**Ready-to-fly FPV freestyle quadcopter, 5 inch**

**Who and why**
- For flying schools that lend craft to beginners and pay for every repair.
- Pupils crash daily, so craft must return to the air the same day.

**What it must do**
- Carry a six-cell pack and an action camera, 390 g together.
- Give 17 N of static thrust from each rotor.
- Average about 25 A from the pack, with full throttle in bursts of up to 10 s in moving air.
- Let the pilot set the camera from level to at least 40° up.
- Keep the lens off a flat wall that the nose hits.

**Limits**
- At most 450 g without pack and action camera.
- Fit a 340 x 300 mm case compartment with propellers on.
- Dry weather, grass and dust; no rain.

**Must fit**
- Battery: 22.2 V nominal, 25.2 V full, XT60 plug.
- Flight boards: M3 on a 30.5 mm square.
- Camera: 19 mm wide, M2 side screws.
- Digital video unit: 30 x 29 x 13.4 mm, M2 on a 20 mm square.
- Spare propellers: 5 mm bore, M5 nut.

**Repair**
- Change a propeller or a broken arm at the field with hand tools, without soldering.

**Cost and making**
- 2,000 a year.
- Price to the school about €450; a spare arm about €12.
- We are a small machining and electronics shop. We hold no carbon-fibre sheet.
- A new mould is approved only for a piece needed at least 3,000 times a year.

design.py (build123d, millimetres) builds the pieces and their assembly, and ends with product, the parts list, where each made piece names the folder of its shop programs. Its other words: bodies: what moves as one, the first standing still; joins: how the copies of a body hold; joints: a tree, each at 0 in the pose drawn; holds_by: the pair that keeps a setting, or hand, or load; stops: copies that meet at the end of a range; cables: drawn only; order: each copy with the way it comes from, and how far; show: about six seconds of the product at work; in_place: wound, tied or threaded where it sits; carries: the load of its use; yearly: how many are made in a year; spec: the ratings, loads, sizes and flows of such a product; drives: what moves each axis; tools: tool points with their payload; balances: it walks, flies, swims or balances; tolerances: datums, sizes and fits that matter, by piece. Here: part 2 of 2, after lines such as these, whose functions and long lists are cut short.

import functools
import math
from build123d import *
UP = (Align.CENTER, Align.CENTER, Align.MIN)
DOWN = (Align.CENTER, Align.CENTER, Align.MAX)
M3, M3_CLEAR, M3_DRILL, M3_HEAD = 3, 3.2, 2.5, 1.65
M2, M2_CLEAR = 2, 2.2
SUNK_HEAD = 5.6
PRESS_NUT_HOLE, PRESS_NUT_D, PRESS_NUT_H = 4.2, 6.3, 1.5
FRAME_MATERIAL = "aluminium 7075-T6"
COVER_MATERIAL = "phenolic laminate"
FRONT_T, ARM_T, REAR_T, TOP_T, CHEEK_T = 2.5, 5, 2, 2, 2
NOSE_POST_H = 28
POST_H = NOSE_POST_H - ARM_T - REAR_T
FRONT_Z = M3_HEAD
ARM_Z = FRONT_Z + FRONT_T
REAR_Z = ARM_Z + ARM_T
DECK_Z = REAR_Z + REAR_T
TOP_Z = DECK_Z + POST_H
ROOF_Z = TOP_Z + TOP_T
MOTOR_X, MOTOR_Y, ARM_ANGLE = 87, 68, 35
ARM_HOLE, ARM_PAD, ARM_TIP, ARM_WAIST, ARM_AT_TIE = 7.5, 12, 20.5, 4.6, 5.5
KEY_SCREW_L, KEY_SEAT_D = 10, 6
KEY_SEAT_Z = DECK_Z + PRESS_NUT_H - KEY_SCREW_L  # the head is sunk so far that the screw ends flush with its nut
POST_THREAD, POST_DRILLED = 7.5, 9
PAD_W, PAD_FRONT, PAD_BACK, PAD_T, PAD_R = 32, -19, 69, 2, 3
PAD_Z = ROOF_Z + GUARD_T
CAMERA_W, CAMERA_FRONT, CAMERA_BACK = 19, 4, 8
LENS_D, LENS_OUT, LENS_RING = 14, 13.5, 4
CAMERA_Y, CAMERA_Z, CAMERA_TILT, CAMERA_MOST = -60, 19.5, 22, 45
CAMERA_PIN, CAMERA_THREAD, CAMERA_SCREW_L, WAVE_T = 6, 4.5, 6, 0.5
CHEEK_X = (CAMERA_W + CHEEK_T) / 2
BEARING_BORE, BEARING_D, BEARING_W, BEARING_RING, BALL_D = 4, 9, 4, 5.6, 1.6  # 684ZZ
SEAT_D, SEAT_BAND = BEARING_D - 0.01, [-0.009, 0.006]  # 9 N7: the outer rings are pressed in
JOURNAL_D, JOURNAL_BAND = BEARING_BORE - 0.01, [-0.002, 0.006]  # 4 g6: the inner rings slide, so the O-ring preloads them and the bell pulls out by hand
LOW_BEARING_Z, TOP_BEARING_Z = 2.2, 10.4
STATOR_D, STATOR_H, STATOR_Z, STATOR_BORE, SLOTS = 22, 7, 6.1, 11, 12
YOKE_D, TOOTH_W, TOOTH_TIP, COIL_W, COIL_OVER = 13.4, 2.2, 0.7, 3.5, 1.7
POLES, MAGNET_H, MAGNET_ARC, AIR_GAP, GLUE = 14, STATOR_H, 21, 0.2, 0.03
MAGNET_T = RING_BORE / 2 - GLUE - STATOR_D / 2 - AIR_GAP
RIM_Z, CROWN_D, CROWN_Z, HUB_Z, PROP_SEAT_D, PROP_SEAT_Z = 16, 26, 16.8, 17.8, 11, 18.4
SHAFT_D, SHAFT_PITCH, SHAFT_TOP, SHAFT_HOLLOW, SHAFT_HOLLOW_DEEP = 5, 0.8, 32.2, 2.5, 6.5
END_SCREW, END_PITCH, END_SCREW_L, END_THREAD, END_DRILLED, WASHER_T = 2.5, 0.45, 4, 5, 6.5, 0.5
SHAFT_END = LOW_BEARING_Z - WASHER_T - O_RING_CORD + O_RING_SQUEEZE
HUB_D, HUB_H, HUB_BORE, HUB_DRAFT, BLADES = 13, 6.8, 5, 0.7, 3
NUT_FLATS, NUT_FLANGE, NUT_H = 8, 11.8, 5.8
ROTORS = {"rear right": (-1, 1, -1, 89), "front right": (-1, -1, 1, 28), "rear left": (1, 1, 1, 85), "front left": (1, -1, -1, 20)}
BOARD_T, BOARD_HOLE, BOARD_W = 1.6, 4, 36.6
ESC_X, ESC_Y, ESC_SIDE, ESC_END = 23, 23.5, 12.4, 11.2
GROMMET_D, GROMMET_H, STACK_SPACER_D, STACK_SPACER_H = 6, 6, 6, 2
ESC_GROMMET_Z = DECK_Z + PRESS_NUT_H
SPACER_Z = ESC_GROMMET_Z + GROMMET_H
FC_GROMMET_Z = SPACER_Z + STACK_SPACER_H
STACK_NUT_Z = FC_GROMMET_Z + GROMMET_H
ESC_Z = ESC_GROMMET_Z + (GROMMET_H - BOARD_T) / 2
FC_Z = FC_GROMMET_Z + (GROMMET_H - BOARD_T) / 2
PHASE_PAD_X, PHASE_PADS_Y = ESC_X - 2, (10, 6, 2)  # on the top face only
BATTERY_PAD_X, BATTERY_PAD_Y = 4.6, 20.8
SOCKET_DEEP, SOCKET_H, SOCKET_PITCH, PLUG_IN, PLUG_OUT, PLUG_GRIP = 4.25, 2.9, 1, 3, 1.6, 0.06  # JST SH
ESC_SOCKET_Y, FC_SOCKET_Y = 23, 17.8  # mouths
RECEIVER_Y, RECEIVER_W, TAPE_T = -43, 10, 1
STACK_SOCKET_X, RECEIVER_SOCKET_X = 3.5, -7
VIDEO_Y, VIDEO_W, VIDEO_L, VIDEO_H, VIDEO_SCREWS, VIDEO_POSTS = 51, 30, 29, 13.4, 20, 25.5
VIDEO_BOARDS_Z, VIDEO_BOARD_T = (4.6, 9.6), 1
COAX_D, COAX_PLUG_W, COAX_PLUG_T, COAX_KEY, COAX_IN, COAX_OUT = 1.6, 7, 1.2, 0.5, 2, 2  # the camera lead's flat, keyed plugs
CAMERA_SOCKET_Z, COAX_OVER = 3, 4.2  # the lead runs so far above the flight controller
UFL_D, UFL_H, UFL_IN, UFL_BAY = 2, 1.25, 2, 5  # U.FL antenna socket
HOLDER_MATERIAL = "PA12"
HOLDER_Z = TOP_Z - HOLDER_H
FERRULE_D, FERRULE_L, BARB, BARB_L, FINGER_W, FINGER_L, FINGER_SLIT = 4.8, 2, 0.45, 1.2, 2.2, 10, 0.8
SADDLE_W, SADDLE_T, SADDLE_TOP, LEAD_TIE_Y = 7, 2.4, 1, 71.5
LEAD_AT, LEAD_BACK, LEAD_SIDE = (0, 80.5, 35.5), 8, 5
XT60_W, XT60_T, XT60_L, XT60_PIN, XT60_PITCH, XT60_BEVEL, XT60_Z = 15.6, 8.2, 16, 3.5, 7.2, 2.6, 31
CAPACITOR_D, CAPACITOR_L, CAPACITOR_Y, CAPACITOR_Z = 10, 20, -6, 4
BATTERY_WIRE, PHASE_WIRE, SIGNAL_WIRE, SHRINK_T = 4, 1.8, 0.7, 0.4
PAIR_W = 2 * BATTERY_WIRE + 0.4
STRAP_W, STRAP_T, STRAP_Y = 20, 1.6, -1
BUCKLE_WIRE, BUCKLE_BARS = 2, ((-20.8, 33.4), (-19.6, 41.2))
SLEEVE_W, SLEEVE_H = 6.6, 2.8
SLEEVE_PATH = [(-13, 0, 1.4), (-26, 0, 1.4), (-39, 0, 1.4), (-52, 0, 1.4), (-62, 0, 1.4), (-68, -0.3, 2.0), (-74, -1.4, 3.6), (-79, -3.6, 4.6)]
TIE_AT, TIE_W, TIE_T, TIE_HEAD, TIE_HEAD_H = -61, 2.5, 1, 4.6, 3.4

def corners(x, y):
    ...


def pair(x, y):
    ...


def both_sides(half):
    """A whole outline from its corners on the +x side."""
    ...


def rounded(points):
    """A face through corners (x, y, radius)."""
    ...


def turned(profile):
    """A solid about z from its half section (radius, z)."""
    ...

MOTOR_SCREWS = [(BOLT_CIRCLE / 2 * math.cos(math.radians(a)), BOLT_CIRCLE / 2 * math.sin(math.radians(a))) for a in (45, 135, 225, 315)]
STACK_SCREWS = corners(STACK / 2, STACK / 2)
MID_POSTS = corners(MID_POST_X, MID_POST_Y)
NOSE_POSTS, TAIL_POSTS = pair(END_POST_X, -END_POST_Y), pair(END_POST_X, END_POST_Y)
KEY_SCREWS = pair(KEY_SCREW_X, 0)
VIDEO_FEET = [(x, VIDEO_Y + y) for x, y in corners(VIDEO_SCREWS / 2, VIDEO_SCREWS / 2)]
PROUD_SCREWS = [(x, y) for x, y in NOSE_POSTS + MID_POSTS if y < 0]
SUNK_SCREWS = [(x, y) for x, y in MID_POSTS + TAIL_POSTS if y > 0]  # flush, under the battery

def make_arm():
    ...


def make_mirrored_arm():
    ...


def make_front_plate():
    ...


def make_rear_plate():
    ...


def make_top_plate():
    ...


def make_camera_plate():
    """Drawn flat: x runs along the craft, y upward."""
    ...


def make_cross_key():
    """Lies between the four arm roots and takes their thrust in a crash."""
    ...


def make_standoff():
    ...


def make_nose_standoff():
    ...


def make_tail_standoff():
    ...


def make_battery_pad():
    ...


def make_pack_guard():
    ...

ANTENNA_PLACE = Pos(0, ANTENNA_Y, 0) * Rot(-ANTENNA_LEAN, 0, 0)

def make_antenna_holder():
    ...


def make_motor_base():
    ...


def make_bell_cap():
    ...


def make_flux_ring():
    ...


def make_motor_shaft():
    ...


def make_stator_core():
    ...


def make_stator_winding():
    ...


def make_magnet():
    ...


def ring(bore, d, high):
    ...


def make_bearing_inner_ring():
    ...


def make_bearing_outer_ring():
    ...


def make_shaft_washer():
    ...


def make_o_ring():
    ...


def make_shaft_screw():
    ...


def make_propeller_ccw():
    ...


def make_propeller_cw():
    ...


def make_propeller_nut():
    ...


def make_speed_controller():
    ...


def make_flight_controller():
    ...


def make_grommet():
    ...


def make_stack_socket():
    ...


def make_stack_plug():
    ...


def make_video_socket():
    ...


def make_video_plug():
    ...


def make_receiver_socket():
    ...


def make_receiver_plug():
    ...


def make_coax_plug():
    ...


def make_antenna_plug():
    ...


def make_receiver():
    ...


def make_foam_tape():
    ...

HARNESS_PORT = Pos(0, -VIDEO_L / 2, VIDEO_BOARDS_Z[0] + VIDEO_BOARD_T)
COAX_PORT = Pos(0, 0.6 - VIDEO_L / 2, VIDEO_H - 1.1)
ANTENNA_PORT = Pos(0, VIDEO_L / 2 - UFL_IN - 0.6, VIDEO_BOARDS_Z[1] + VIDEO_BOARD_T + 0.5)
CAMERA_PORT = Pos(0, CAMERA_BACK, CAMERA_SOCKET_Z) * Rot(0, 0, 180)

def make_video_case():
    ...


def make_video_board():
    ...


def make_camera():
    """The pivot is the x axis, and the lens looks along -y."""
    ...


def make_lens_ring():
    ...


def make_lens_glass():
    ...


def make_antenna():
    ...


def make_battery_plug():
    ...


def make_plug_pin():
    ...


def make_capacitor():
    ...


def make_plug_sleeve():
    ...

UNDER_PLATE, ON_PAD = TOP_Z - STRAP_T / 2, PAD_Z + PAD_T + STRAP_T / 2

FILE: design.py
STRAP_PATH = [  # x, z, bend radius: from the buckle under the top plate, folded up on the pad, through the buckle and back over the top
    (-20.8, UNDER_PLATE, 0), (18.6, UNDER_PLATE, 3), (22.4, 43, 10), (17, 51.4, 7), (0, 52, 40), (-17.4, 54.6, 3.4), (-17.4, 45, 3.4), (-3, 47.2, 30), (17.2, 49.4, 5),
    (17.2, ON_PAD, 4.4), (-21.6, ON_PAD, 3.4), (-26.4, 47, 6), (-18, 56.6, 12), (2, 57, 60), (18, 54.6, 20), (27, 51.4, 0)]


def make_battery_strap():
    with BuildPart() as strap:
        with BuildSketch(Plane.XZ):
            with BuildLine():
                FilletPolyline(*[p[:2] for p in STRAP_PATH], radius=[p[2] for p in STRAP_PATH[1:-1]])
                offset(amount=STRAP_T / 2, side=Side.BOTH)
            make_face()
            with Locations(BUCKLE_BARS[0]):
                Circle(BUCKLE_WIRE / 2 + STRAP_T)  # sewn eye
                Circle(BUCKLE_WIRE / 2, mode=Mode.SUBTRACT)
        extrude(amount=STRAP_W / 2, both=True)
    return strap.part


def make_strap_buckle():
    low, high = (Vector(x, 0, z) for x, z in BUCKLE_BARS)
    plane = Plane((low + high) / 2, (high - low).normalized(), (high - low).cross(Vector(0, 1, 0)))
    path = (plane * RectangleRounded((high - low).length, STRAP_W + 2 * BUCKLE_WIRE + 1, BUCKLE_WIRE + 0.4)).wire()
    with BuildPart() as buckle:
        with BuildSketch(Plane(path @ 0, z_dir=path % 0)):
            Circle(BUCKLE_WIRE / 2)
        sweep(path=path)
    return buckle.part


def sleeve_planes(hand):
    """Sections along the sleeve, seen from the motor's foot."""
    spots = [Vector(x, hand * y, z) for x, y, z in SLEEVE_PATH]
    ways = [Vector(-1, 0, 0) if at.X > TIE_AT - 2 else (spots[min(k + 1, len(spots) - 1)] - spots[k - 1]).normalized() for k, at in enumerate(spots)]
    return [Plane(at, Vector(0, 0, 1).cross(way), way) for at, way in zip(spots, ways)]


def arm_sleeve(hand):
    planes = sleeve_planes(hand)
    planes = [planes[0], *planes[4:]]
    with BuildPart() as sleeve:
        for less, mode in ((0, Mode.ADD), (2 * SHRINK_T, Mode.SUBTRACT)):
            for plane in planes:
                with BuildSketch(plane):
                    SlotOverall(SLEEVE_W - less, SLEEVE_H - less)
            loft(ruled=True, mode=mode)
    return sleeve.part


def make_arm_sleeve_a():
    return arm_sleeve(1)


def make_arm_sleeve_b():
    return arm_sleeve(-1)


def make_cable_tie():
    """Drawn tight round the arm and its sleeve; z = 0 is the arm's face."""
    def loop(more):
        side, top = ARM_AT_TIE + 0.15 + more, SLEEVE_H + more
        return rounded(both_sides([(side, -ARM_T - more, more + 0.01), (side, 0.3 + more / 2, more + 0.3), (SLEEVE_W / 2 + more / 2, top, more + 1.4)]))

    with BuildPart() as tie:
        extrude(Plane.YZ * (loop(TIE_T) - loop(0)), TIE_W / 2, both=True)
        with Locations((0, ARM_AT_TIE - 1.3, -ARM_T - 0.2)):
            Box(TIE_HEAD, TIE_HEAD, TIE_HEAD_H, align=DOWN)
    return tie.part


def make_lead_tie():
    """Drawn tight round both battery wires and the holder's saddle; z = 0 is the saddle's face."""
    def loop(more):
        side = PAIR_W / 2 + more
        return rounded(both_sides([(side, -SADDLE_T - more, more + 0.01), (side, BATTERY_WIRE + 0.2 + more, BATTERY_WIRE / 2 + more)]))

    with BuildPart() as tie:
        extrude(Plane.XZ * (loop(TIE_T) - loop(0)), TIE_W / 2, both=True)
        with Locations((PAIR_W / 2 - 0.6, 0, -SADDLE_T - 0.2)):
            Box(TIE_HEAD, TIE_HEAD, TIE_HEAD_H, align=DOWN)
    return tie.part


# ---------------------------------------------------------------- screws and nuts

def hex_socket(flats, top, deep):
    with BuildPart() as room:
        with BuildSketch(Plane.XY.offset(top)):
            RegularPolygon(flats / 2, 6, major_radius=False)
        extrude(amount=-deep)
    return room.part


def button_screw(length):
    """ISO 7380 M3."""
    with BuildPart() as screw:
        with BuildSketch(Plane.XZ):
            with BuildLine():
                Polyline((1.3, M3_HEAD), (0, M3_HEAD), (0, -length), (1.15, -length), (M3 / 2, 0.35 - length), (M3 / 2, 0), (2.85, 0), (2.85, 0.3))
                RadiusArc((2.85, 0.3), (1.3, M3_HEAD), -3.3)
            make_face()
        revolve(axis=Axis.Z)
        add(hex_socket(2, M3_HEAD, 1.1), mode=Mode.SUBTRACT)
    return screw.part


def make_countersunk_screw():
    with BuildPart() as screw:
        add(turned([(0, 0), (SUNK_HEAD / 2, 0), (M3 / 2, (M3 - SUNK_HEAD) / 2), (M3 / 2, -7.65), (1.15, -8), (0, -8)]))
        add(hex_socket(2, 0, 1.1), mode=Mode.SUBTRACT)
    return screw.part


def m2_screw(length):
    """ISO 4762 M2."""
    with BuildPart() as screw:
        Cylinder(1.9, 2, align=UP)
        chamfer(screw.edges().sort_by(Axis.Z)[-1], 0.2)
        Cylinder(M2 / 2, length, align=DOWN)
        add(hex_socket(1.5, 2, 1.1), mode=Mode.SUBTRACT)
    return screw.part


def make_tilt_pin():
    with BuildPart() as pin:
        Cylinder(M2 / 2, CAMERA_SCREW_L, align=DOWN)
        add(hex_socket(0.9, 0, 1.2), mode=Mode.SUBTRACT)
    return pin.part


def make_press_nut():
    return turned([(M3 / 2, -0.9), (PRESS_NUT_HOLE / 2, -0.9), (PRESS_NUT_HOLE / 2, 0), (PRESS_NUT_D / 2, 0), (PRESS_NUT_D / 2, PRESS_NUT_H), (M3 / 2, PRESS_NUT_H)])


def make_stack_nut():
    """ISO 10511 M3."""
    with BuildPart() as nut:
        with BuildSketch():
            RegularPolygon(2.75, 6, major_radius=False)
        extrude(amount=2.4)
        add(turned([(0, 0), (2.6, 0), (2.6, 3.6), (2.2, 4), (0, 4)]))
        Cylinder(M3 / 2, 4, align=UP, mode=Mode.SUBTRACT)
    return nut.part


def make_stack_spacer():
    return ring(M3_CLEAR, STACK_SPACER_D, STACK_SPACER_H)


def make_wave_washer():
    """DIN 137 M2, as pressed."""
    return ring(M2_CLEAR, 5, WAVE_T)


# ---------------------------------------------------------------- places

def foot(side, end):
    """A motor's foot on its arm, x pointing outward."""
    return Pos(side * MOTOR_X, end * MOTOR_Y, REAR_Z) * Rot(0, 0, end * (ARM_ANGLE if side > 0 else 180 - ARM_ANGLE))


def along(place, x, y, z):
    """A direction given in a place's own axes."""
    return (place * Pos(x, y, z)).position - place.position


FEET = [foot(side, end) for side, end, _, _ in ROTORS.values()]
HANDS = [side * end for side, end, _, _ in ROTORS.values()]  # an arm is mirrored where this is -1
BELLS = [Pos(side * MOTOR_X, end * MOTOR_Y, REAR_Z) * Rot(0, 0, angle) for side, end, _, angle in ROTORS.values()]
TURNS = [hand for _, _, hand, _ in ROTORS.values()]
FROM_BELOW = Rot(180, 0, 0)
CAMERA = Pos(0, CAMERA_Y, CAMERA_Z) * Rot(-CAMERA_TILT, 0, 0)
LENS = CAMERA * Pos(0, LENS_RING - LENS_OUT, 0) * Rot(90, 0, 0)
LEAD = Pos(*LEAD_AT) * Rot(-LEAD_BACK, LEAD_SIDE, 0)
VIDEO_UNIT = Pos(0, VIDEO_Y, DECK_Z)
STACK_SOCKETS = [Pos(STACK_SOCKET_X, -ESC_SOCKET_Y, ESC_Z + BOARD_T), Pos(STACK_SOCKET_X, -FC_SOCKET_Y, FC_Z + BOARD_T)]
VIDEO_SOCKETS = [Pos(0, FC_SOCKET_Y, FC_Z + BOARD_T) * Rot(0, 0, 180), VIDEO_UNIT * HARNESS_PORT]
RECEIVER_SOCKET = Pos(RECEIVER_SOCKET_X, -FC_SOCKET_Y, FC_Z + BOARD_T)
COAX_SOCKETS = [CAMERA * CAMERA_PORT, VIDEO_UNIT * COAX_PORT]

if __name__ == "__main__":
    arm, mirrored_arm, camera_plate = make_arm(), make_mirrored_arm(), make_camera_plate()
    post, nose_post, tail_post = make_standoff(), make_nose_standoff(), make_tail_standoff()
    base, cap, flux_ring, shaft = make_motor_base(), make_bell_cap(), make_flux_ring(), make_motor_shaft()
    core, winding, magnet = make_stator_core(), make_stator_winding(), make_magnet()
    inner_ring, outer_ring, washer, o_ring, shaft_screw = make_bearing_inner_ring(), make_bearing_outer_ring(), make_shaft_washer(), make_o_ring(), make_shaft_screw()
    ccw, cw, propeller_nut = make_propeller_ccw(), make_propeller_cw(), make_propeller_nut()
    m3x8, key_screw, m3x16, m3x30, m2x5, tilt_pin = button_screw(8), button_screw(KEY_SCREW_L), button_screw(16), button_screw(30), m2_screw(5), make_tilt_pin()
    countersunk, m2x6, wave_washer = make_countersunk_screw(), m2_screw(CAMERA_SCREW_L), make_wave_washer()
    press_nut, stack_nut, stack_spacer, grommet, socket, plug = make_press_nut(), make_stack_nut(), make_stack_spacer(), make_grommet(), make_stack_socket(), make_stack_plug()
    sleeve_a, sleeve_b, tie, video_board, plug_pin = make_arm_sleeve_a(), make_arm_sleeve_b(), make_cable_tie(), make_video_board(), make_plug_pin()
    video_socket, video_plug, coax_plug = make_video_socket(), make_video_plug(), make_coax_plug()
    assembly = Compound(children=[
        Pos(0, 0, FRONT_Z) * make_front_plate(),  # Front plate-1
        Pos(0, 0, REAR_Z) * make_rear_plate(),  # Rear plate-1
        Pos(0, 0, TOP_Z) * make_top_plate(),  # Top plate-1
        Pos(0, 0, ARM_Z) * make_cross_key(),  # Cross key-1
        *[at * Pos(0, 0, -ARM_T) * arm for at, hand in zip(FEET, HANDS) if hand > 0],  # Arm
        *[at * Pos(0, 0, -ARM_T) * mirrored_arm for at, hand in zip(FEET, HANDS) if hand < 0],  # Mirrored arm
        *[Plane.YZ.offset(x - CHEEK_T / 2).location * camera_plate for x in (CHEEK_X, -CHEEK_X)],  # Camera plate
        *[Pos(x, y, ARM_Z) * nose_post for x, y in NOSE_POSTS],  # Nose standoff
        *[Pos(x, y, DECK_Z) * post for x, y in MID_POSTS],  # Standoff
        *[Pos(x, y, DECK_Z) * tail_post for x, y in TAIL_POSTS],  # Tail standoff
        *[Pos(x, y, DECK_Z) * press_nut for x, y in STACK_SCREWS + KEY_SCREWS],  # Press nut
        *[Pos(x, y, FRONT_Z) * FROM_BELOW * m3x30 for x, y in STACK_SCREWS],  # Stack screw
        *[Pos(x, y, KEY_SEAT_Z) * FROM_BELOW * key_screw for x, y in KEY_SCREWS],  # Key screw
        *[Pos(x, y, FRONT_Z) * FROM_BELOW * m3x16 for x, y in MID_POSTS],  # Arm screw
        *[Pos(x, y, FRONT_Z) * FROM_BELOW * m3x8 for x, y in NOSE_POSTS],  # Frame screw
        *[Pos(x, y, REAR_Z) * FROM_BELOW * m3x8 for x, y in TAIL_POSTS],  # Frame screw
        *[Pos(x, y, ROOF_Z) * m3x8 for x, y in PROUD_SCREWS],  # Frame screw
        *[Pos(x, y, ROOF_Z) * countersunk for x, y in SUNK_SCREWS],  # Countersunk screw
        *[at * Pos(x, y, -ARM_T) * FROM_BELOW * m3x8 for at in FEET for x, y in MOTOR_SCREWS],  # Motor screw
        *[at * base for at in FEET],  # Motor base
        *[at * core for at in FEET],  # Stator core
        *[at * winding for at in FEET],  # Stator winding
        *[at * Pos(0, 0, z) * outer_ring for at in FEET for z in (LOW_BEARING_Z, TOP_BEARING_Z)],  # Bearing outer ring
        *[at * Pos(0, 0, z) * inner_ring for at in BELLS for z in (LOW_BEARING_Z, TOP_BEARING_Z)],  # Bearing inner ring
        *[at * shaft for at in BELLS],  # Motor shaft
        *[at * cap for at in BELLS],  # Bell cap
        *[at * flux_ring for at in BELLS],  # Flux ring
        *[at * Rot(0, 0, 360 / POLES * k - MAGNET_ARC / 2) * magnet for at in BELLS for k in range(POLES)],  # Magnet
        *[at * Pos(0, 0, LOW_BEARING_Z - WASHER_T) * washer for at in BELLS],  # Shaft washer
        *[at * Pos(0, 0, (SHAFT_END + LOW_BEARING_Z - WASHER_T) / 2) * o_ring for at in BELLS],  # Preload O-ring
        *[at * Pos(0, 0, SHAFT_END) * FROM_BELOW * shaft_screw for at in BELLS],  # Shaft screw
        *[at * Pos(0, 0, PROP_SEAT_Z) * ccw for at, hand in zip(BELLS, TURNS) if hand > 0],  # Propeller CCW
        *[at * Pos(0, 0, PROP_SEAT_Z) * cw for at, hand in zip(BELLS, TURNS) if hand < 0],  # Propeller CW
        *[at * Pos(0, 0, PROP_SEAT_Z + HUB_H) * propeller_nut for at in BELLS],  # Propeller nut
        *[at * sleeve_a for at, hand in zip(FEET, HANDS) if hand > 0],  # Arm sleeve A
        *[at * sleeve_b for at, hand in zip(FEET, HANDS) if hand < 0],  # Arm sleeve B
        *[at * Pos(TIE_AT, 0, 0) * Rot(0, 0, 180 * (hand > 0)) * tie for at, hand in zip(FEET, HANDS)],  # Cable tie
        Pos(0, 0, ESC_Z) * make_speed_controller(),  # Speed controller-1
        Pos(0, 0, FC_Z) * make_flight_controller(),  # Flight controller-1
        *[Pos(x, y, z) * grommet for z in (ESC_GROMMET_Z, FC_GROMMET_Z) for x, y in STACK_SCREWS],  # Grommet
        *[Pos(x, y, SPACER_Z) * stack_spacer for x, y in STACK_SCREWS],  # Stack spacer
        *[Pos(x, y, STACK_NUT_Z) * stack_nut for x, y in STACK_SCREWS],  # Stack nut
        *[at * socket for at in STACK_SOCKETS],  # Stack socket
        *[at * plug for at in STACK_SOCKETS],  # Stack plug
        *[at * video_socket for at in VIDEO_SOCKETS],  # Video socket
        *[at * video_plug for at in VIDEO_SOCKETS],  # Video plug
        RECEIVER_SOCKET * make_receiver_socket(),  # Receiver socket-1
        RECEIVER_SOCKET * make_receiver_plug(),  # Receiver plug-1
        *[at * coax_plug for at in COAX_SOCKETS],  # Coax plug
        VIDEO_UNIT * ANTENNA_PORT * make_antenna_plug(),  # Antenna plug-1
        Pos(0, RECEIVER_Y, ARM_Z) * make_foam_tape(),  # Foam tape-1
        Pos(0, RECEIVER_Y, ARM_Z + TAPE_T) * make_receiver(),  # Receiver-1
        VIDEO_UNIT * make_video_case(),  # Video unit case-1
        *[VIDEO_UNIT * Pos(0, 0, z) * video_board for z in VIDEO_BOARDS_Z],  # Video unit board
        *[Pos(x, y, REAR_Z) * FROM_BELOW * m2x5 for x, y in VIDEO_FEET],  # Video screw
        CAMERA * make_camera(),  # Camera-1
        LENS * make_lens_ring(),  # Lens ring-1
        LENS * Pos(0, 0, LENS_RING - 1.5) * make_lens_glass(),  # Lens glass-1
        *[CAMERA * Pos(side * (CAMERA_W / 2 + CHEEK_T), 0, 0) * Rot(0, 90 * side, 0) * wave_washer for side in (1, -1)],  # Wave washer
        *[CAMERA * Pos(side * (CAMERA_W / 2 + CHEEK_T + WAVE_T), 0, 0) * Rot(0, 90 * side, 0) * m2x6 for side in (1, -1)],  # Camera screw
        *[CAMERA * Pos(side * (CAMERA_W / 2 - CAMERA_THREAD + CAMERA_SCREW_L), 0, -CAMERA_PIN) * Rot(0, 90 * side, 0) * tilt_pin for side in (1, -1)],  # Tilt pin
        Pos(0, 0, HOLDER_Z) * make_antenna_holder(),  # Antenna holder-1
        Pos(0, 0, HOLDER_Z) * ANTENNA_PLACE * make_antenna(),  # Antenna-1
        LEAD * make_battery_plug(),  # Battery plug-1
        *[LEAD * Pos(x, 0, 0) * plug_pin for x, _ in pair(XT60_PITCH / 2, 0)],  # Plug pin
        LEAD * Pos(0, CAPACITOR_Y, CAPACITOR_Z) * make_capacitor(),  # Capacitor-1
        LEAD * make_plug_sleeve(),  # Plug sleeve-1
        Pos(0, LEAD_TIE_Y, HOLDER_Z + SADDLE_TOP) * make_lead_tie(),  # Lead tie-1
        Pos(0, 0, ROOF_Z) * make_pack_guard(),  # Pack guard-1
        Pos(0, 0, PAD_Z) * make_battery_pad(),  # Battery pad-1
        Pos(0, STRAP_Y, 0) * make_battery_strap(),  # Battery strap-1
        Pos(0, STRAP_Y, 0) * make_strap_buckle(),  # Strap buckle-1
    ])


# ---------------------------------------------------------------- product

def copies(name, first, last=None):
    return [f"{name}-{k}" for k in (range(first, last + 1) if last else range(1, first + 1))]


def made(name, material, finish, **more):
    return {name: {"folder": name.lower().replace(" ", "_"), "material": material, "finish": finish, **more}}


def bought(name, what, material, finish, grams, **more):
    return {name: {"bought": what, "material": material, "finish": finish, "grams": grams, **more}}


def thread(d, pitch, start, end, male=False):
    return {"male": male, "d": d, "pitch": pitch, "from": list(start), "to": list(end)}


def point(at, way=None):
    return ["frame", [round(v, 2) for v in at], *([[round(v, 3) for v in Vector(way).normalized()]] if way is not None else [])]


def cable(d, colour, *through):
    return {"d": d, "finish": f"{colour} rubber", "through": list(through)}


def phase_lead(at, side, end, k):
    """From the winding along the sleeve to its pad; the outermost wire goes to the farthest pad."""
    across, pad_y = side * end * (k - 1) * (PHASE_WIRE + 0.05), PHASE_PADS_Y[k]
    planes = sleeve_planes(side * end)
    run = [point((at * Pos(p.origin + p.x_dir * across)).position, along(at, *p.z_dir)) for p in (planes[0], planes[3], *planes[4:])]
    pad_z = ESC_Z + BOARD_T + PHASE_WIRE / 2
    return cable(PHASE_WIRE, "black", point((at * Pos(-8, -across * 0.9, STATOR_Z - COIL_OVER - 1.1)).position, along(at, -1, 0, -0.9)), *run,
                 point((side * (PHASE_PAD_X + 1 + 1.8 * k), end * (ESC_SIDE + 1 - 2 * k), pad_z - 0.1), (-0.2 * side, -end, 0.2 - 0.1 * k)),
                 point((side * PHASE_PAD_X, end * pad_y, pad_z), (-(0.3 + 0.5 * k) * side, -end, 0)))


def battery_wire(side, colour):
    """Over the video unit, through the tie on the saddle, and round the top plate's tail up to the plug."""
    close, over, bend = side * (PAIR_W - BATTERY_WIRE) / 2, HOLDER_Z + SADDLE_TOP + BATTERY_WIRE / 2, 13
    turn = [LEAD * Pos(close, 0.8 - bend, CAPACITOR_Z - 1) * Rot(-angle, 0, 0) * Pos(0, bend, 0) for angle in (40, 0)]
    return cable(BATTERY_WIRE, colour, point((side * BATTERY_PAD_X, BATTERY_PAD_Y, ESC_Z + BOARD_T + BATTERY_WIRE / 2), (0, 1, 0.2)),
                 point((side * 6.4, VIDEO_Y - 12, over), (0, 1, 0.15)), point((close, LEAD_TIE_Y - TIE_W, over), (0, 1, 0)),
                 *(point(at.position, along(at, 0, 0, 1)) for at in (*turn, LEAD * Pos(close, 0.8, XT60_Z - 13), LEAD * Pos(side * XT60_PITCH / 2, 0, XT60_Z - 3))))


def capacitor_leg(side):
    top = CAPACITOR_Z + CAPACITOR_L
    return cable(0.8, "grey", point((LEAD * Pos(side * 2.5, CAPACITOR_Y + 1.5, top)).position, along(LEAD, 0, 0.6, 1)),
                 point((LEAD * Pos(side * XT60_PITCH / 2, -XT60_PIN / 2, XT60_Z - 2.6)).position, along(LEAD, 0, 0.6, 1)))


def stack_wire(k, colour):
    low, high = ((at * Pos((k - 3.5) * SOCKET_PITCH, -PLUG_OUT, SOCKET_H / 2)).position for at in STACK_SOCKETS)
    return cable(SIGNAL_WIRE, colour, point(low, (0, -1, 0)), point((low.X, low.Y - 4, (low.Z + high.Z) / 2), (0, 0, 1)), point(high, (0, 1, 0)))


def video_wire(k, colour):
    start, end = ((at * Pos(way * (k - 2.5) * SOCKET_PITCH, -PLUG_OUT, SOCKET_H / 2)).position for at, way in zip(VIDEO_SOCKETS, (1, -1)))
    return cable(SIGNAL_WIRE, colour, point(start, (0, 1, 0)), point((start + end) / 2, (0, 1, -0.9)), point(end, (0, 1, 0)))


def receiver_wire(k, colour):
    """The receiver comes with its four wires soldered on and ending in the plug."""
    end = (RECEIVER_SOCKET * Pos((k - 1.5) * SOCKET_PITCH, -PLUG_OUT, SOCKET_H / 2)).position
    return cable(SIGNAL_WIRE, colour, point((1.5 * k - 4, RECEIVER_Y + RECEIVER_W / 2 - 1, ARM_Z + TAPE_T + 1 + SIGNAL_WIRE / 2), (0, 1, 0.3)),
                 point((end.X + 1, -32, 16), (-0.2, 0.3, 1)), point(end, (0, 1, 0)))


def camera_lead():
    """Laid from above over the flight controller, with slack behind the camera for its tilt."""
    start, end = ((at * Pos(0, -COAX_OUT, 0)).position for at in COAX_SOCKETS)
    over = FC_Z + BOARD_T + COAX_OVER
    return cable(COAX_D, "black", ["camera", list(start), list(along(CAMERA, 0, 1, 0))], point((0, -38.5, 14.5), (0, 1, 0)), point((0, -31.5, 21.5), (0, 0, 1)),
                 point((0, -24, over), (0, 1, 0)), point((0, FC_SOCKET_Y + PLUG_OUT, over), (0, 1, 0)), point(end, (0, 1, 0)))


def antenna_lead():
    start = (VIDEO_UNIT * ANTENNA_PORT * Pos(0, UFL_IN + 1, UFL_H)).position
    end = (Pos(0, 0, HOLDER_Z) * ANTENNA_PLACE * Pos(0, 0, -FERRULE_L)).position
    return cable(1.2, "black", point(start, (0, 1, -0.4)), point((0, 76, 19), (0, 1, 0)), point(end, along(ANTENNA_PLACE, 0, 0, 1)))


def rotor_copies(n):
    return [f"Motor shaft-{n}", f"Bell cap-{n}", f"Flux ring-{n}", *magnets(n), *copies("Bearing inner ring", 2 * n - 1, 2 * n),
            f"Shaft washer-{n}", f"Preload O-ring-{n}", f"Shaft screw-{n}", PROPELLERS[n - 1], f"Propeller nut-{n}"]


def magnets(n):
    return copies("Magnet", POLES * (n - 1) + 1, POLES * n)


def put(names, way, travel):
    return {"put": [names] if isinstance(names, str) else names, "from": list(way), "travel": travel}


def motor_steps(n):
    bearing = [[f"Bearing outer ring-{k}", f"Bearing inner ring-{k}"] for k in (2 * n - 1, 2 * n)]
    # Shaft and ring are pressed home, and each magnet is glued into its seat between two teeth. The cured bell is balanced in two planes
    # to 0.03 g mm, with epoxy putty in the ring's lip below the magnets and inside the cap's spigot
    bell = [{"put": [f"Bell cap-{n}"]}, put(f"Motor shaft-{n}", BELOW, 25), put(f"Flux ring-{n}", BELOW, 20), put(magnets(n), BELOW, 20)]
    return [{"group": f"bell {n}", "steps": bell},
            {"group": f"motor {n}", "steps": [
                {"put": [f"Motor base-{n}"]}, put(bearing[0], BELOW, 12), put(bearing[1], ABOVE, 12),
                put([f"Stator core-{n}", f"Stator winding-{n}"], ABOVE, 15),
                put(f"@bell {n}", ABOVE, 25), put(f"Shaft washer-{n}", BELOW, 8), put(f"Preload O-ring-{n}", BELOW, 8), put(f"Shaft screw-{n}", BELOW, 10)]},
            put(f"@motor {n}", ABOVE, 20), put(copies("Motor screw", 4 * n - 3, 4 * n), BELOW, 15)]


def board_steps(name, board, grommets, sockets, *more):
    return [{"group": name, "steps": [{"put": [board]}, put(sockets, ABOVE, 8), *more, put(grommets, ABOVE, 10)]}, put(f"@{name}", ABOVE, 25)]


ABOVE, BELOW, FORWARD, MOTORS = (0, 0, 1), (0, 0, -1), (0, -1, 0), (1, 2, 3, 4)
PROPELLERS = ["Propeller CW-1", "Propeller CCW-1", "Propeller CCW-2", "Propeller CW-2"]
ARMS = ["Mirrored arm-1", "Arm-1", "Arm-2", "Mirrored arm-2"]
SLEEVES = ["Arm sleeve B-1", "Arm sleeve A-1", "Arm sleeve A-2", "Arm sleeve B-2"]
CARBON, PURPLE, BLACK_METAL, STEEL = "#262626 plastic", "#c23ccf anodised", "black anodised", "blackened steel"
STATOR = "wound brushless motor stator 2207, 12 slots, 1800 KV, 25.2 V 40 A"
VIDEO = "digital HD video transmitter 5.8 GHz, 7.4 to 26.4 V, 6 W"
FPV_CAMERA = "FPV camera 19 mm, 720p 120 fps, 150 degree lens"
PIGTAIL = "XT60 battery pigtail 60 A, 12 AWG, with capacitor 1000 uF 35 V"
TIE = "cable tie 2.5 x 100, nylon, 80 N"
STRAP = "battery strap 20 x 250, hook and loop webbing with steel buckle"
TORQUE_PER_AMP, RPM_PER_VOLT, VOLTS, RATED_AMPS, PEAK_AMPS, STEADY_AMPS = 0.0053, 1800, 22.2, 20, 40, 60
PEAK_TORQUE, THRUST = round(PEAK_AMPS * TORQUE_PER_AMP, 2), 17  # each rotor at 30,000 rpm

product = {
    "name": "FPV freestyle quadcopter, 5 inch",
    "yearly": 2000,
    "pieces": {
        **{k: v for name in ("Front plate", "Rear plate", "Arm", "Mirrored arm") for k, v in made(name, FRAME_MATERIAL, BLACK_METAL).items()},
        **{k: v for name in ("Top plate", "Camera plate") for k, v in made(name, COVER_MATERIAL, CARBON).items()},
        **made("Cross key", "aluminium 7075-T6", BLACK_METAL),
        **{k: v for name, high in (("Nose standoff", NOSE_POST_H), ("Standoff", POST_H), ("Tail standoff", POST_H))
           for k, v in made(name, "aluminium 7075-T6", PURPLE, threads=[thread(M3, 0.5, (0, 0, 0), (0, 0, POST_THREAD)), thread(M3, 0.5, (0, 0, high), (0, 0, high - POST_THREAD))]).items()},

        **made("Motor base", "aluminium 7075-T6", BLACK_METAL),
        **made("Bell cap", "aluminium 7075-T6", BLACK_METAL),
        **made("Flux ring", "mild steel S235", "#383838 paint"),
        **made("Motor shaft", "stainless steel 420", "stainless steel"),
        **made("Propeller CW", "PC", "#b062e6 translucent plastic"),
        **made("Propeller CCW", "PC", "#b062e6 translucent plastic"),
        **made("Antenna holder", HOLDER_MATERIAL, "#262626 plastic"),
        **made("Pack guard", FRAME_MATERIAL, BLACK_METAL),
        **made("Battery pad", "rubber NR", "black rubber"),
        **made("Speed controller", "FR4", "black plastic"),
        **made("Flight controller", "FR4", "black plastic"),
        **bought("Stator core", STATOR, "electrical steel", "dark green paint", 7.5),
        **bought("Stator winding", STATOR, "copper", "copper", 5),
        **bought("Magnet", f"arc magnet N52SH, {MAGNET_ARC} degrees x {MAGNET_H} x {MAGNET_T:.1f}", "neodymium", "nickel", 0.35),
        "Bearing outer ring": {"bought": "BEARING 684", "finish": "stainless steel"},
        "Bearing inner ring": {"bought": "BEARING 684", "finish": "stainless steel"},
        **bought("Shaft washer", "shim washer 4 x 6 x 0.5, brass", "brass", "brass", 0.06),
        "Preload O-ring": {"bought": "ORING 4x1", "material": "rubber NBR", "finish": "black rubber"},
        **bought("Shaft screw", "low head socket screw M2.5 x 4, head 6", "steel", STEEL, 0.4, threads=[thread(END_SCREW, END_PITCH, (0, 0, 0), (0, 0, -END_SCREW_L), True)]),
        **bought("Propeller nut", "flanged nylon insert lock nut M5, low", "steel", STEEL, 1.7, threads=[thread(SHAFT_D, SHAFT_PITCH, (0, 0, 0), (0, 0, NUT_H))]),
        **{name: {"bought": f"ISO7380 M3x{length}", "finish": STEEL} for name, length in (("Frame screw", 8), ("Motor screw", 8), ("Key screw", KEY_SCREW_L), ("Arm screw", 16), ("Stack screw", 30))},
        **bought("Countersunk screw", "countersunk socket screw M3 x 8, small head 5.6", "steel", STEEL, 0.45, threads=[thread(M3, 0.5, (0, 0, (M3 - SUNK_HEAD) / 2), (0, 0, -8), True)]),
        "Video screw": {"bought": "ISO4762 M2x5", "finish": STEEL},
        "Camera screw": {"bought": f"ISO4762 M2x{CAMERA_SCREW_L}", "finish": STEEL},
        "Wave washer": {"bought": "DIN137 M2", "finish": STEEL},
        "Tilt pin": {"bought": f"ISO4026 M2x{CAMERA_SCREW_L}", "finish": STEEL},
        "Press nut": {"bought": "CLINCH M3"},  # the hardened kind, for sheet to 90 HRB
        "Stack nut": {"bought": "ISO10511 M3", "finish": STEEL},
        **bought("Stack spacer", "round spacer M3 x 2, bore 3.2, outside 6, nylon", "pa66", "black plastic", 0.05),
        **bought("Grommet", "damping grommet M3 for a 4 mm hole, 1.6 mm board", "silicone", "#3b8fe0 rubber", 0.1),
        **bought("Stack socket", "JST SH socket, 8 ways, side entry", "PA6", "white plastic", 0.15),
        **bought("Stack plug", "JST SH plug, 8 ways", "PA6", "white plastic", 0.1),
        **bought("Video socket", "JST SH socket, 6 ways, side entry", "PA6", "white plastic", 0.12),
        **bought("Video plug", "JST SH plug, 6 ways", "PA6", "white plastic", 0.08),
        **bought("Receiver socket", "JST SH socket, 4 ways, side entry", "PA6", "white plastic", 0.09),
        **bought("Receiver plug", "JST SH plug, 4 ways", "PA6", "white plastic", 0.06),
        **bought("Coax plug", "micro coaxial plug, 20 ways, keyed", "PA6", "nickel", 0.1),
        **bought("Antenna plug", "U.FL plug", "brass", "gold", 0.05),
        **bought("Receiver", "2.4 GHz radio receiver with ceramic antenna, 5 V 0.1 A", "FR4", "dark green plastic", 0.5),
        **bought("Foam tape", "double-sided foam tape 10 x 10 x 1", "foam", "black rubber", 0.02),
        **bought("Video unit case", VIDEO, "aluminium", "aluminium", 13, threads=[thread(M2, 0.4, (x, y, 0), (x, y, 4)) for x, y in corners(VIDEO_SCREWS / 2, VIDEO_SCREWS / 2)]),
        **bought("Video unit board", VIDEO, "FR4", "#1c241e plastic", 3),
        **bought("Camera", FPV_CAMERA, "ABS", "black plastic", 4, threads=[thread(M2, 0.4, (s * CAMERA_W / 2, 0, z), (s * (CAMERA_W / 2 - CAMERA_THREAD), 0, z)) for s in (1, -1) for z in (0, -CAMERA_PIN)]),  # the threads are brass inserts
        **bought("Lens ring", FPV_CAMERA, "aluminium", "#55575a paint", 1.5),
        **bought("Lens glass", FPV_CAMERA, "glass", "#15171a plastic", 0.5),
        **bought("Antenna", "5.8 GHz antenna, left hand circular, U.FL lead", "PC", "black plastic", 2.5),
        **bought("Battery plug", PIGTAIL, "PA6", "#f5c832 plastic", 1.2),
        **bought("Plug pin", PIGTAIL, "brass", "gold", 1.1),
        **bought("Capacitor", PIGTAIL, "aluminium", "black plastic", 2.6),
        **bought("Plug sleeve", PIGTAIL, "polyolefin", "#2b2b2b plastic", 0.8, flexible=True),
        **bought("Battery strap", STRAP, "fabric", "black fabric", 5),
        **bought("Strap buckle", STRAP, "steel", "nickel", 1.5),
        **bought("Arm sleeve A", "heat shrink tube 6 x 70", "polyolefin", "#2b2b2b plastic", 0.4, flexible=True),
        **bought("Arm sleeve B", "heat shrink tube 6 x 70", "polyolefin", "#2b2b2b plastic", 0.4, flexible=True),
        **bought("Cable tie", TIE, "pa66", "black plastic", 0.2, flexible=True),
        **bought("Lead tie", TIE, "pa66", "black plastic", 0.2, flexible=True),
    },
    "bodies": {"frame": ["Front plate-1"], **{f"{name} rotor": rotor_copies(n) for n, name in zip(MOTORS, ROTORS)},
               "camera": ["Camera-1", "Lens ring-1", "Lens glass-1", "Coax plug-1", *copies("Camera screw", 2), *copies("Wave washer", 2), *copies("Tilt pin", 2)]},
    "joins": [
        *([nut, "Rear plate-1", "press"] for nut in copies("Press nut", 6)),
        *([f"Bearing outer ring-{k}", f"Motor base-{(k + 1) // 2}", "press"] for k in range(1, 9)),
        *([f"Stator core-{n}", f"Motor base-{n}", "glue"] for n in MOTORS),
        *([f"Motor shaft-{n}", f"Bell cap-{n}", "press"] for n in MOTORS),  # knurled
        *([f"Flux ring-{n}", f"Bell cap-{n}", "press"] for n in MOTORS),
        *([magnet, f"{seat}-{n}", "glue"] for n in MOTORS for magnet in magnets(n) for seat in ("Flux ring", "Bell cap")),
        *([f"Motor screw-{k}", f"Motor base-{(k + 3) // 4}", "glue"] for k in range(1, 17)),  # removable thread locker
        *([f"Shaft screw-{n}", f"Motor shaft-{n}", "glue"] for n in MOTORS),  # removable thread locker
        *([f"Arm screw-{n}", f"Standoff-{n}", "glue"] for n in MOTORS),  # removable thread locker
        *([f"Cable tie-{n}", held, "tie"] for n in MOTORS for held in (ARMS[n - 1], SLEEVES[n - 1])),
        ["Stack socket-1", "Speed controller-1", "solder"], ["Stack socket-2", "Flight controller-1", "solder"], ["Video socket-1", "Flight controller-1", "solder"],
        ["Receiver socket-1", "Flight controller-1", "solder"], ["Video socket-2", "Video unit board-1", "solder"],
        *([f"{name} plug-{k}", f"{name} socket-{k}", "press"] for name, k in (("Stack", 1), ("Stack", 2), ("Video", 1), ("Video", 2), ("Receiver", 1))),  # keyed plugs that pull out by hand
        ["Coax plug-1", "Camera-1", "press"], ["Coax plug-2", "Video unit case-1", "press"], ["Antenna plug-1", "Video unit case-1", "press"],  # they too
        ["Foam tape-1", "Front plate-1", "glue"], ["Receiver-1", "Foam tape-1", "glue"], ["Battery pad-1", "Pack guard-1", "glue"],  # self-adhesive
        ["Pack guard-1", "Top plate-1", "glue"],
        ["Antenna-1", "Antenna holder-1", "snap"], ["Lead tie-1", "Antenna holder-1", "tie"],
        ["Lens ring-1", "Camera-1", "glue"], ["Lens glass-1", "Lens ring-1", "glue"],  # the camera's maker screws the lens in and seals it
        ["Battery strap-1", "Top plate-1", "tie"],  # looped round the plate and closed by hook and loop
    ],
    "joints": [
        *({"name": name, "type": "hinge", "on": "frame", "moves": f"{name} rotor", "at": [side * MOTOR_X, end * MOTOR_Y, REAR_Z + STATOR_Z], "axis": [0, 0, hand]}
          for name, (side, end, hand, _) in ROTORS.items()),
        {"name": "camera tilt", "type": "hinge", "on": "frame", "moves": "camera", "at": [0, CAMERA_Y, CAMERA_Z], "axis": [-1, 0, 0],
         "range": [-CAMERA_TILT, CAMERA_MOST - CAMERA_TILT], "holds_by": ["Camera-1", "Camera plate-1"]},  # clamped on both sides by a screw on a wave washer
    ],
    "stops": [{"joint": "camera tilt", "at": at, "between": ["Tilt pin-1", "Camera plate-1"]} for at in (-CAMERA_TILT, CAMERA_MOST - CAMERA_TILT)],
    "drives": [{"joint": name, "by": [f"Stator core-{n}", f"Flux ring-{n}"], "rated": round(RATED_AMPS * TORQUE_PER_AMP, 2), "peak": PEAK_TORQUE,
                "speed": round(RPM_PER_VOLT * VOLTS * 6), "brake": False} for n, name in zip(MOTORS, ROTORS)],
    "tools": [{"on": "Top plate-1", "at": [0, 0, PAD_Z + PAD_T], "payload_kg": 0.39}],  # a 6S pack and an action camera
    "balances": True,
    "carries": [{"on": ["Battery pad-1"], "newtons": 23}],
    # Battery, 22.2 V (25.2 V full), 25 A as the mean of a flight, 60 A steady at most and 160 A in bursts of 10 s: XT60 plug, two 12 AWG wires,
    # the speed controller's rear pads. There is no fuse or switch: the plug is the only isolator. All five processors read the pack's current at the shunts, 15 mV an ampere,
    # and a channel cuts its bridge when the back-EMF shows a stall. A 26 V clamp and 18 ceramics keep the rail under 32 V; its semiconductors bear 40 V or more.
    # Each motor, 4 A in a hover, 20 A for a minute and 40 A peak: its own bridge of six 1.4 milliohm transistors on the speed controller, three 20 AWG leads. No brakes, no encoders.
    # Speed controller: 10 V 0.1 A for the gate drivers and 3.3 V 0.08 A for the processors, from its own regulators.
    # Stack harness, 8 wires: battery, ground, four motor signals, current, telemetry.
    # Flight controller: 9 V 1 A for the video unit (6 wires: supply, ground, two serial, ground, radio link), 5 V 0.5 A for the receiver (4 wires),
    # 3.3 V 0.2 A for the processor, gyroscope, barometer and log memory. The radio's arming switch stops all motors through it.
    # It adds up the time above 60 A from the pack and, at 10 s, holds the pack's current to 60 A until lead and board have cooled.
    # Its USB socket has a clamp array on both data lines and on the 5 V pin.
    # Camera and antenna: coaxial leads from the video unit.
    "cables": [
        *(phase_lead(at, side, end, k) for at, (side, end, _, _) in zip(FEET, ROTORS.values()) for k in range(3)),
        battery_wire(-1, "red"), battery_wire(1, "black"), capacitor_leg(-1), capacitor_leg(1),
        *(stack_wire(k, colour) for k, colour in enumerate(("red", "black", "yellow", "yellow", "yellow", "yellow", "white", "blue"))),
        *(video_wire(k, colour) for k, colour in enumerate(("red", "black", "white", "grey", "brown", "yellow"))),
        *(receiver_wire(k, colour) for k, colour in enumerate(("black", "red", "yellow", "white"))),
        camera_lead(), antenna_lead(),
    ],
    "order": [
        {"put": ["Front plate-1"]}, put("Cross key-1", ABOVE, 10), *(put(name, ABOVE, 10) for name in ARMS),
        {"group": "deck", "steps": [{"put": ["Rear plate-1"]}, put(copies("Press nut", 6), ABOVE, 5)]}, put("@deck", ABOVE, 10),
        put(copies("Stack screw", 4), BELOW, 35), put(copies("Key screw", 2), BELOW, 15),
        put(copies("Standoff", 4), ABOVE, 10), put(copies("Arm screw", 4), BELOW, 20),
        put(copies("Nose standoff", 2) + copies("Tail standoff", 2), ABOVE, 10), put(copies("Frame screw", 4), BELOW, 12),
        *(step for n in MOTORS for step in motor_steps(n)),
        {"group": "video unit", "steps": [{"put": ["Video unit case-1", *copies("Video unit board", 2)]}, put("Video socket-2", FORWARD, 8)]},
        put("@video unit", ABOVE, 25), put(copies("Video screw", 4), BELOW, 10),
        put("Antenna holder-1", ABOVE, 12), put("Antenna-1", along(ANTENNA_PLACE, 0, 0, 1), 34), put("Antenna plug-1", ABOVE, 6),
        # The battery lead is soldered into the speed controller on the bench, over a preheater, and its ends are trimmed to 1 mm and inspected
        *board_steps("speed controller", "Speed controller-1", copies("Grommet", 4), ["Stack socket-1"], put(["Battery plug-1", *copies("Plug pin", 2), "Capacitor-1", "Plug sleeve-1"], ABOVE, 20)),
        {"put": ["Lead tie-1"], "in_place": "tied"},  # the plug stands on its two tied wires
        # The phase leads are laid on their pads and soldered from above, while the speed controller lies open
        put(SLEEVES, ABOVE, 10), {"put": copies("Cable tie", 4), "in_place": "tied"},  # a sleeve is slid over its three leads before they are soldered
        put(copies("Stack spacer", 4), ABOVE, 16), put("Video plug-2", FORWARD, 6),
        *board_steps("flight controller", "Flight controller-1", copies("Grommet", 5, 8), ["Stack socket-2", "Video socket-1", "Receiver socket-1"]), put(copies("Stack nut", 4), ABOVE, 8),
        put(copies("Stack plug", 2), FORWARD, 6), put("Video plug-1", (0, 1, 0), 6), put("Foam tape-1", ABOVE, 30), put("Receiver-1", ABOVE, 30), put("Receiver plug-1", FORWARD, 6),
        {"group": "camera cage", "steps": [
            {"put": ["Camera-1", "Lens ring-1", "Lens glass-1"]}, put("Coax plug-1", along(CAMERA, 0, 1, 0), 6),
            *(put(f"{name}-{k}", (side, 0, 0), 8) for k, side in ((1, 1), (2, -1)) for name in ("Tilt pin", "Camera plate", "Wave washer", "Camera screw"))]},
        put("@camera cage", ABOVE, 35), put("Coax plug-2", FORWARD, 6),
        {"group": "lid", "steps": [{"put": ["Top plate-1"]}, put("Pack guard-1", ABOVE, 10), put("Battery pad-1", ABOVE, 10), put(["Battery strap-1", "Strap buckle-1"], (0, 1, 0), 90)]},  # the strap is wrapped round, not slid on
        {"put": ["@lid"], "path": [[0, 0, 2.5], [0, -20, 0], [0, 0, 20]]}, put(copies("Frame screw", 5, 8) + copies("Countersunk screw", 4), ABOVE, 12),
        put(PROPELLERS, ABOVE, 20), put(copies("Propeller nut", 4), ABOVE, 12),
    ],
    "show": [{"move": {"camera tilt": -CAMERA_TILT}, "seconds": 0.7}, {"move": {"camera tilt": CAMERA_MOST - CAMERA_TILT}, "seconds": 0.8},
             {"move": {name: 360 for name in ROTORS}, "seconds": 1.5}, {"move": {name: 2880 for name in ROTORS}, "seconds": 3, "steady": True}],
    "tolerances": {"Motor base": {"features": [{"at": [0, 0, z + BEARING_W / 2], "size": SEAT_BAND} for z in (LOW_BEARING_Z, TOP_BEARING_Z)]},
                   "Motor shaft": {"features": [{"at": [JOURNAL_D / 2, 0, TOP_BEARING_Z], "size": JOURNAL_BAND}]}},
    "spec": {"grams": 407, "volts": VOLTS,
             "loads": [*({"on": f"Motor base-{n}", "newtons": THRUST, "way": [0, 0, 1]} for n in (3, 4)), {"joint": "front left", "newton_metres": PEAK_TORQUE}],  # the right side is alike
             "mates": [["Flight controller-1", "holes 30.5"], ["Speed controller-1", "holes 30.5"]]},
}
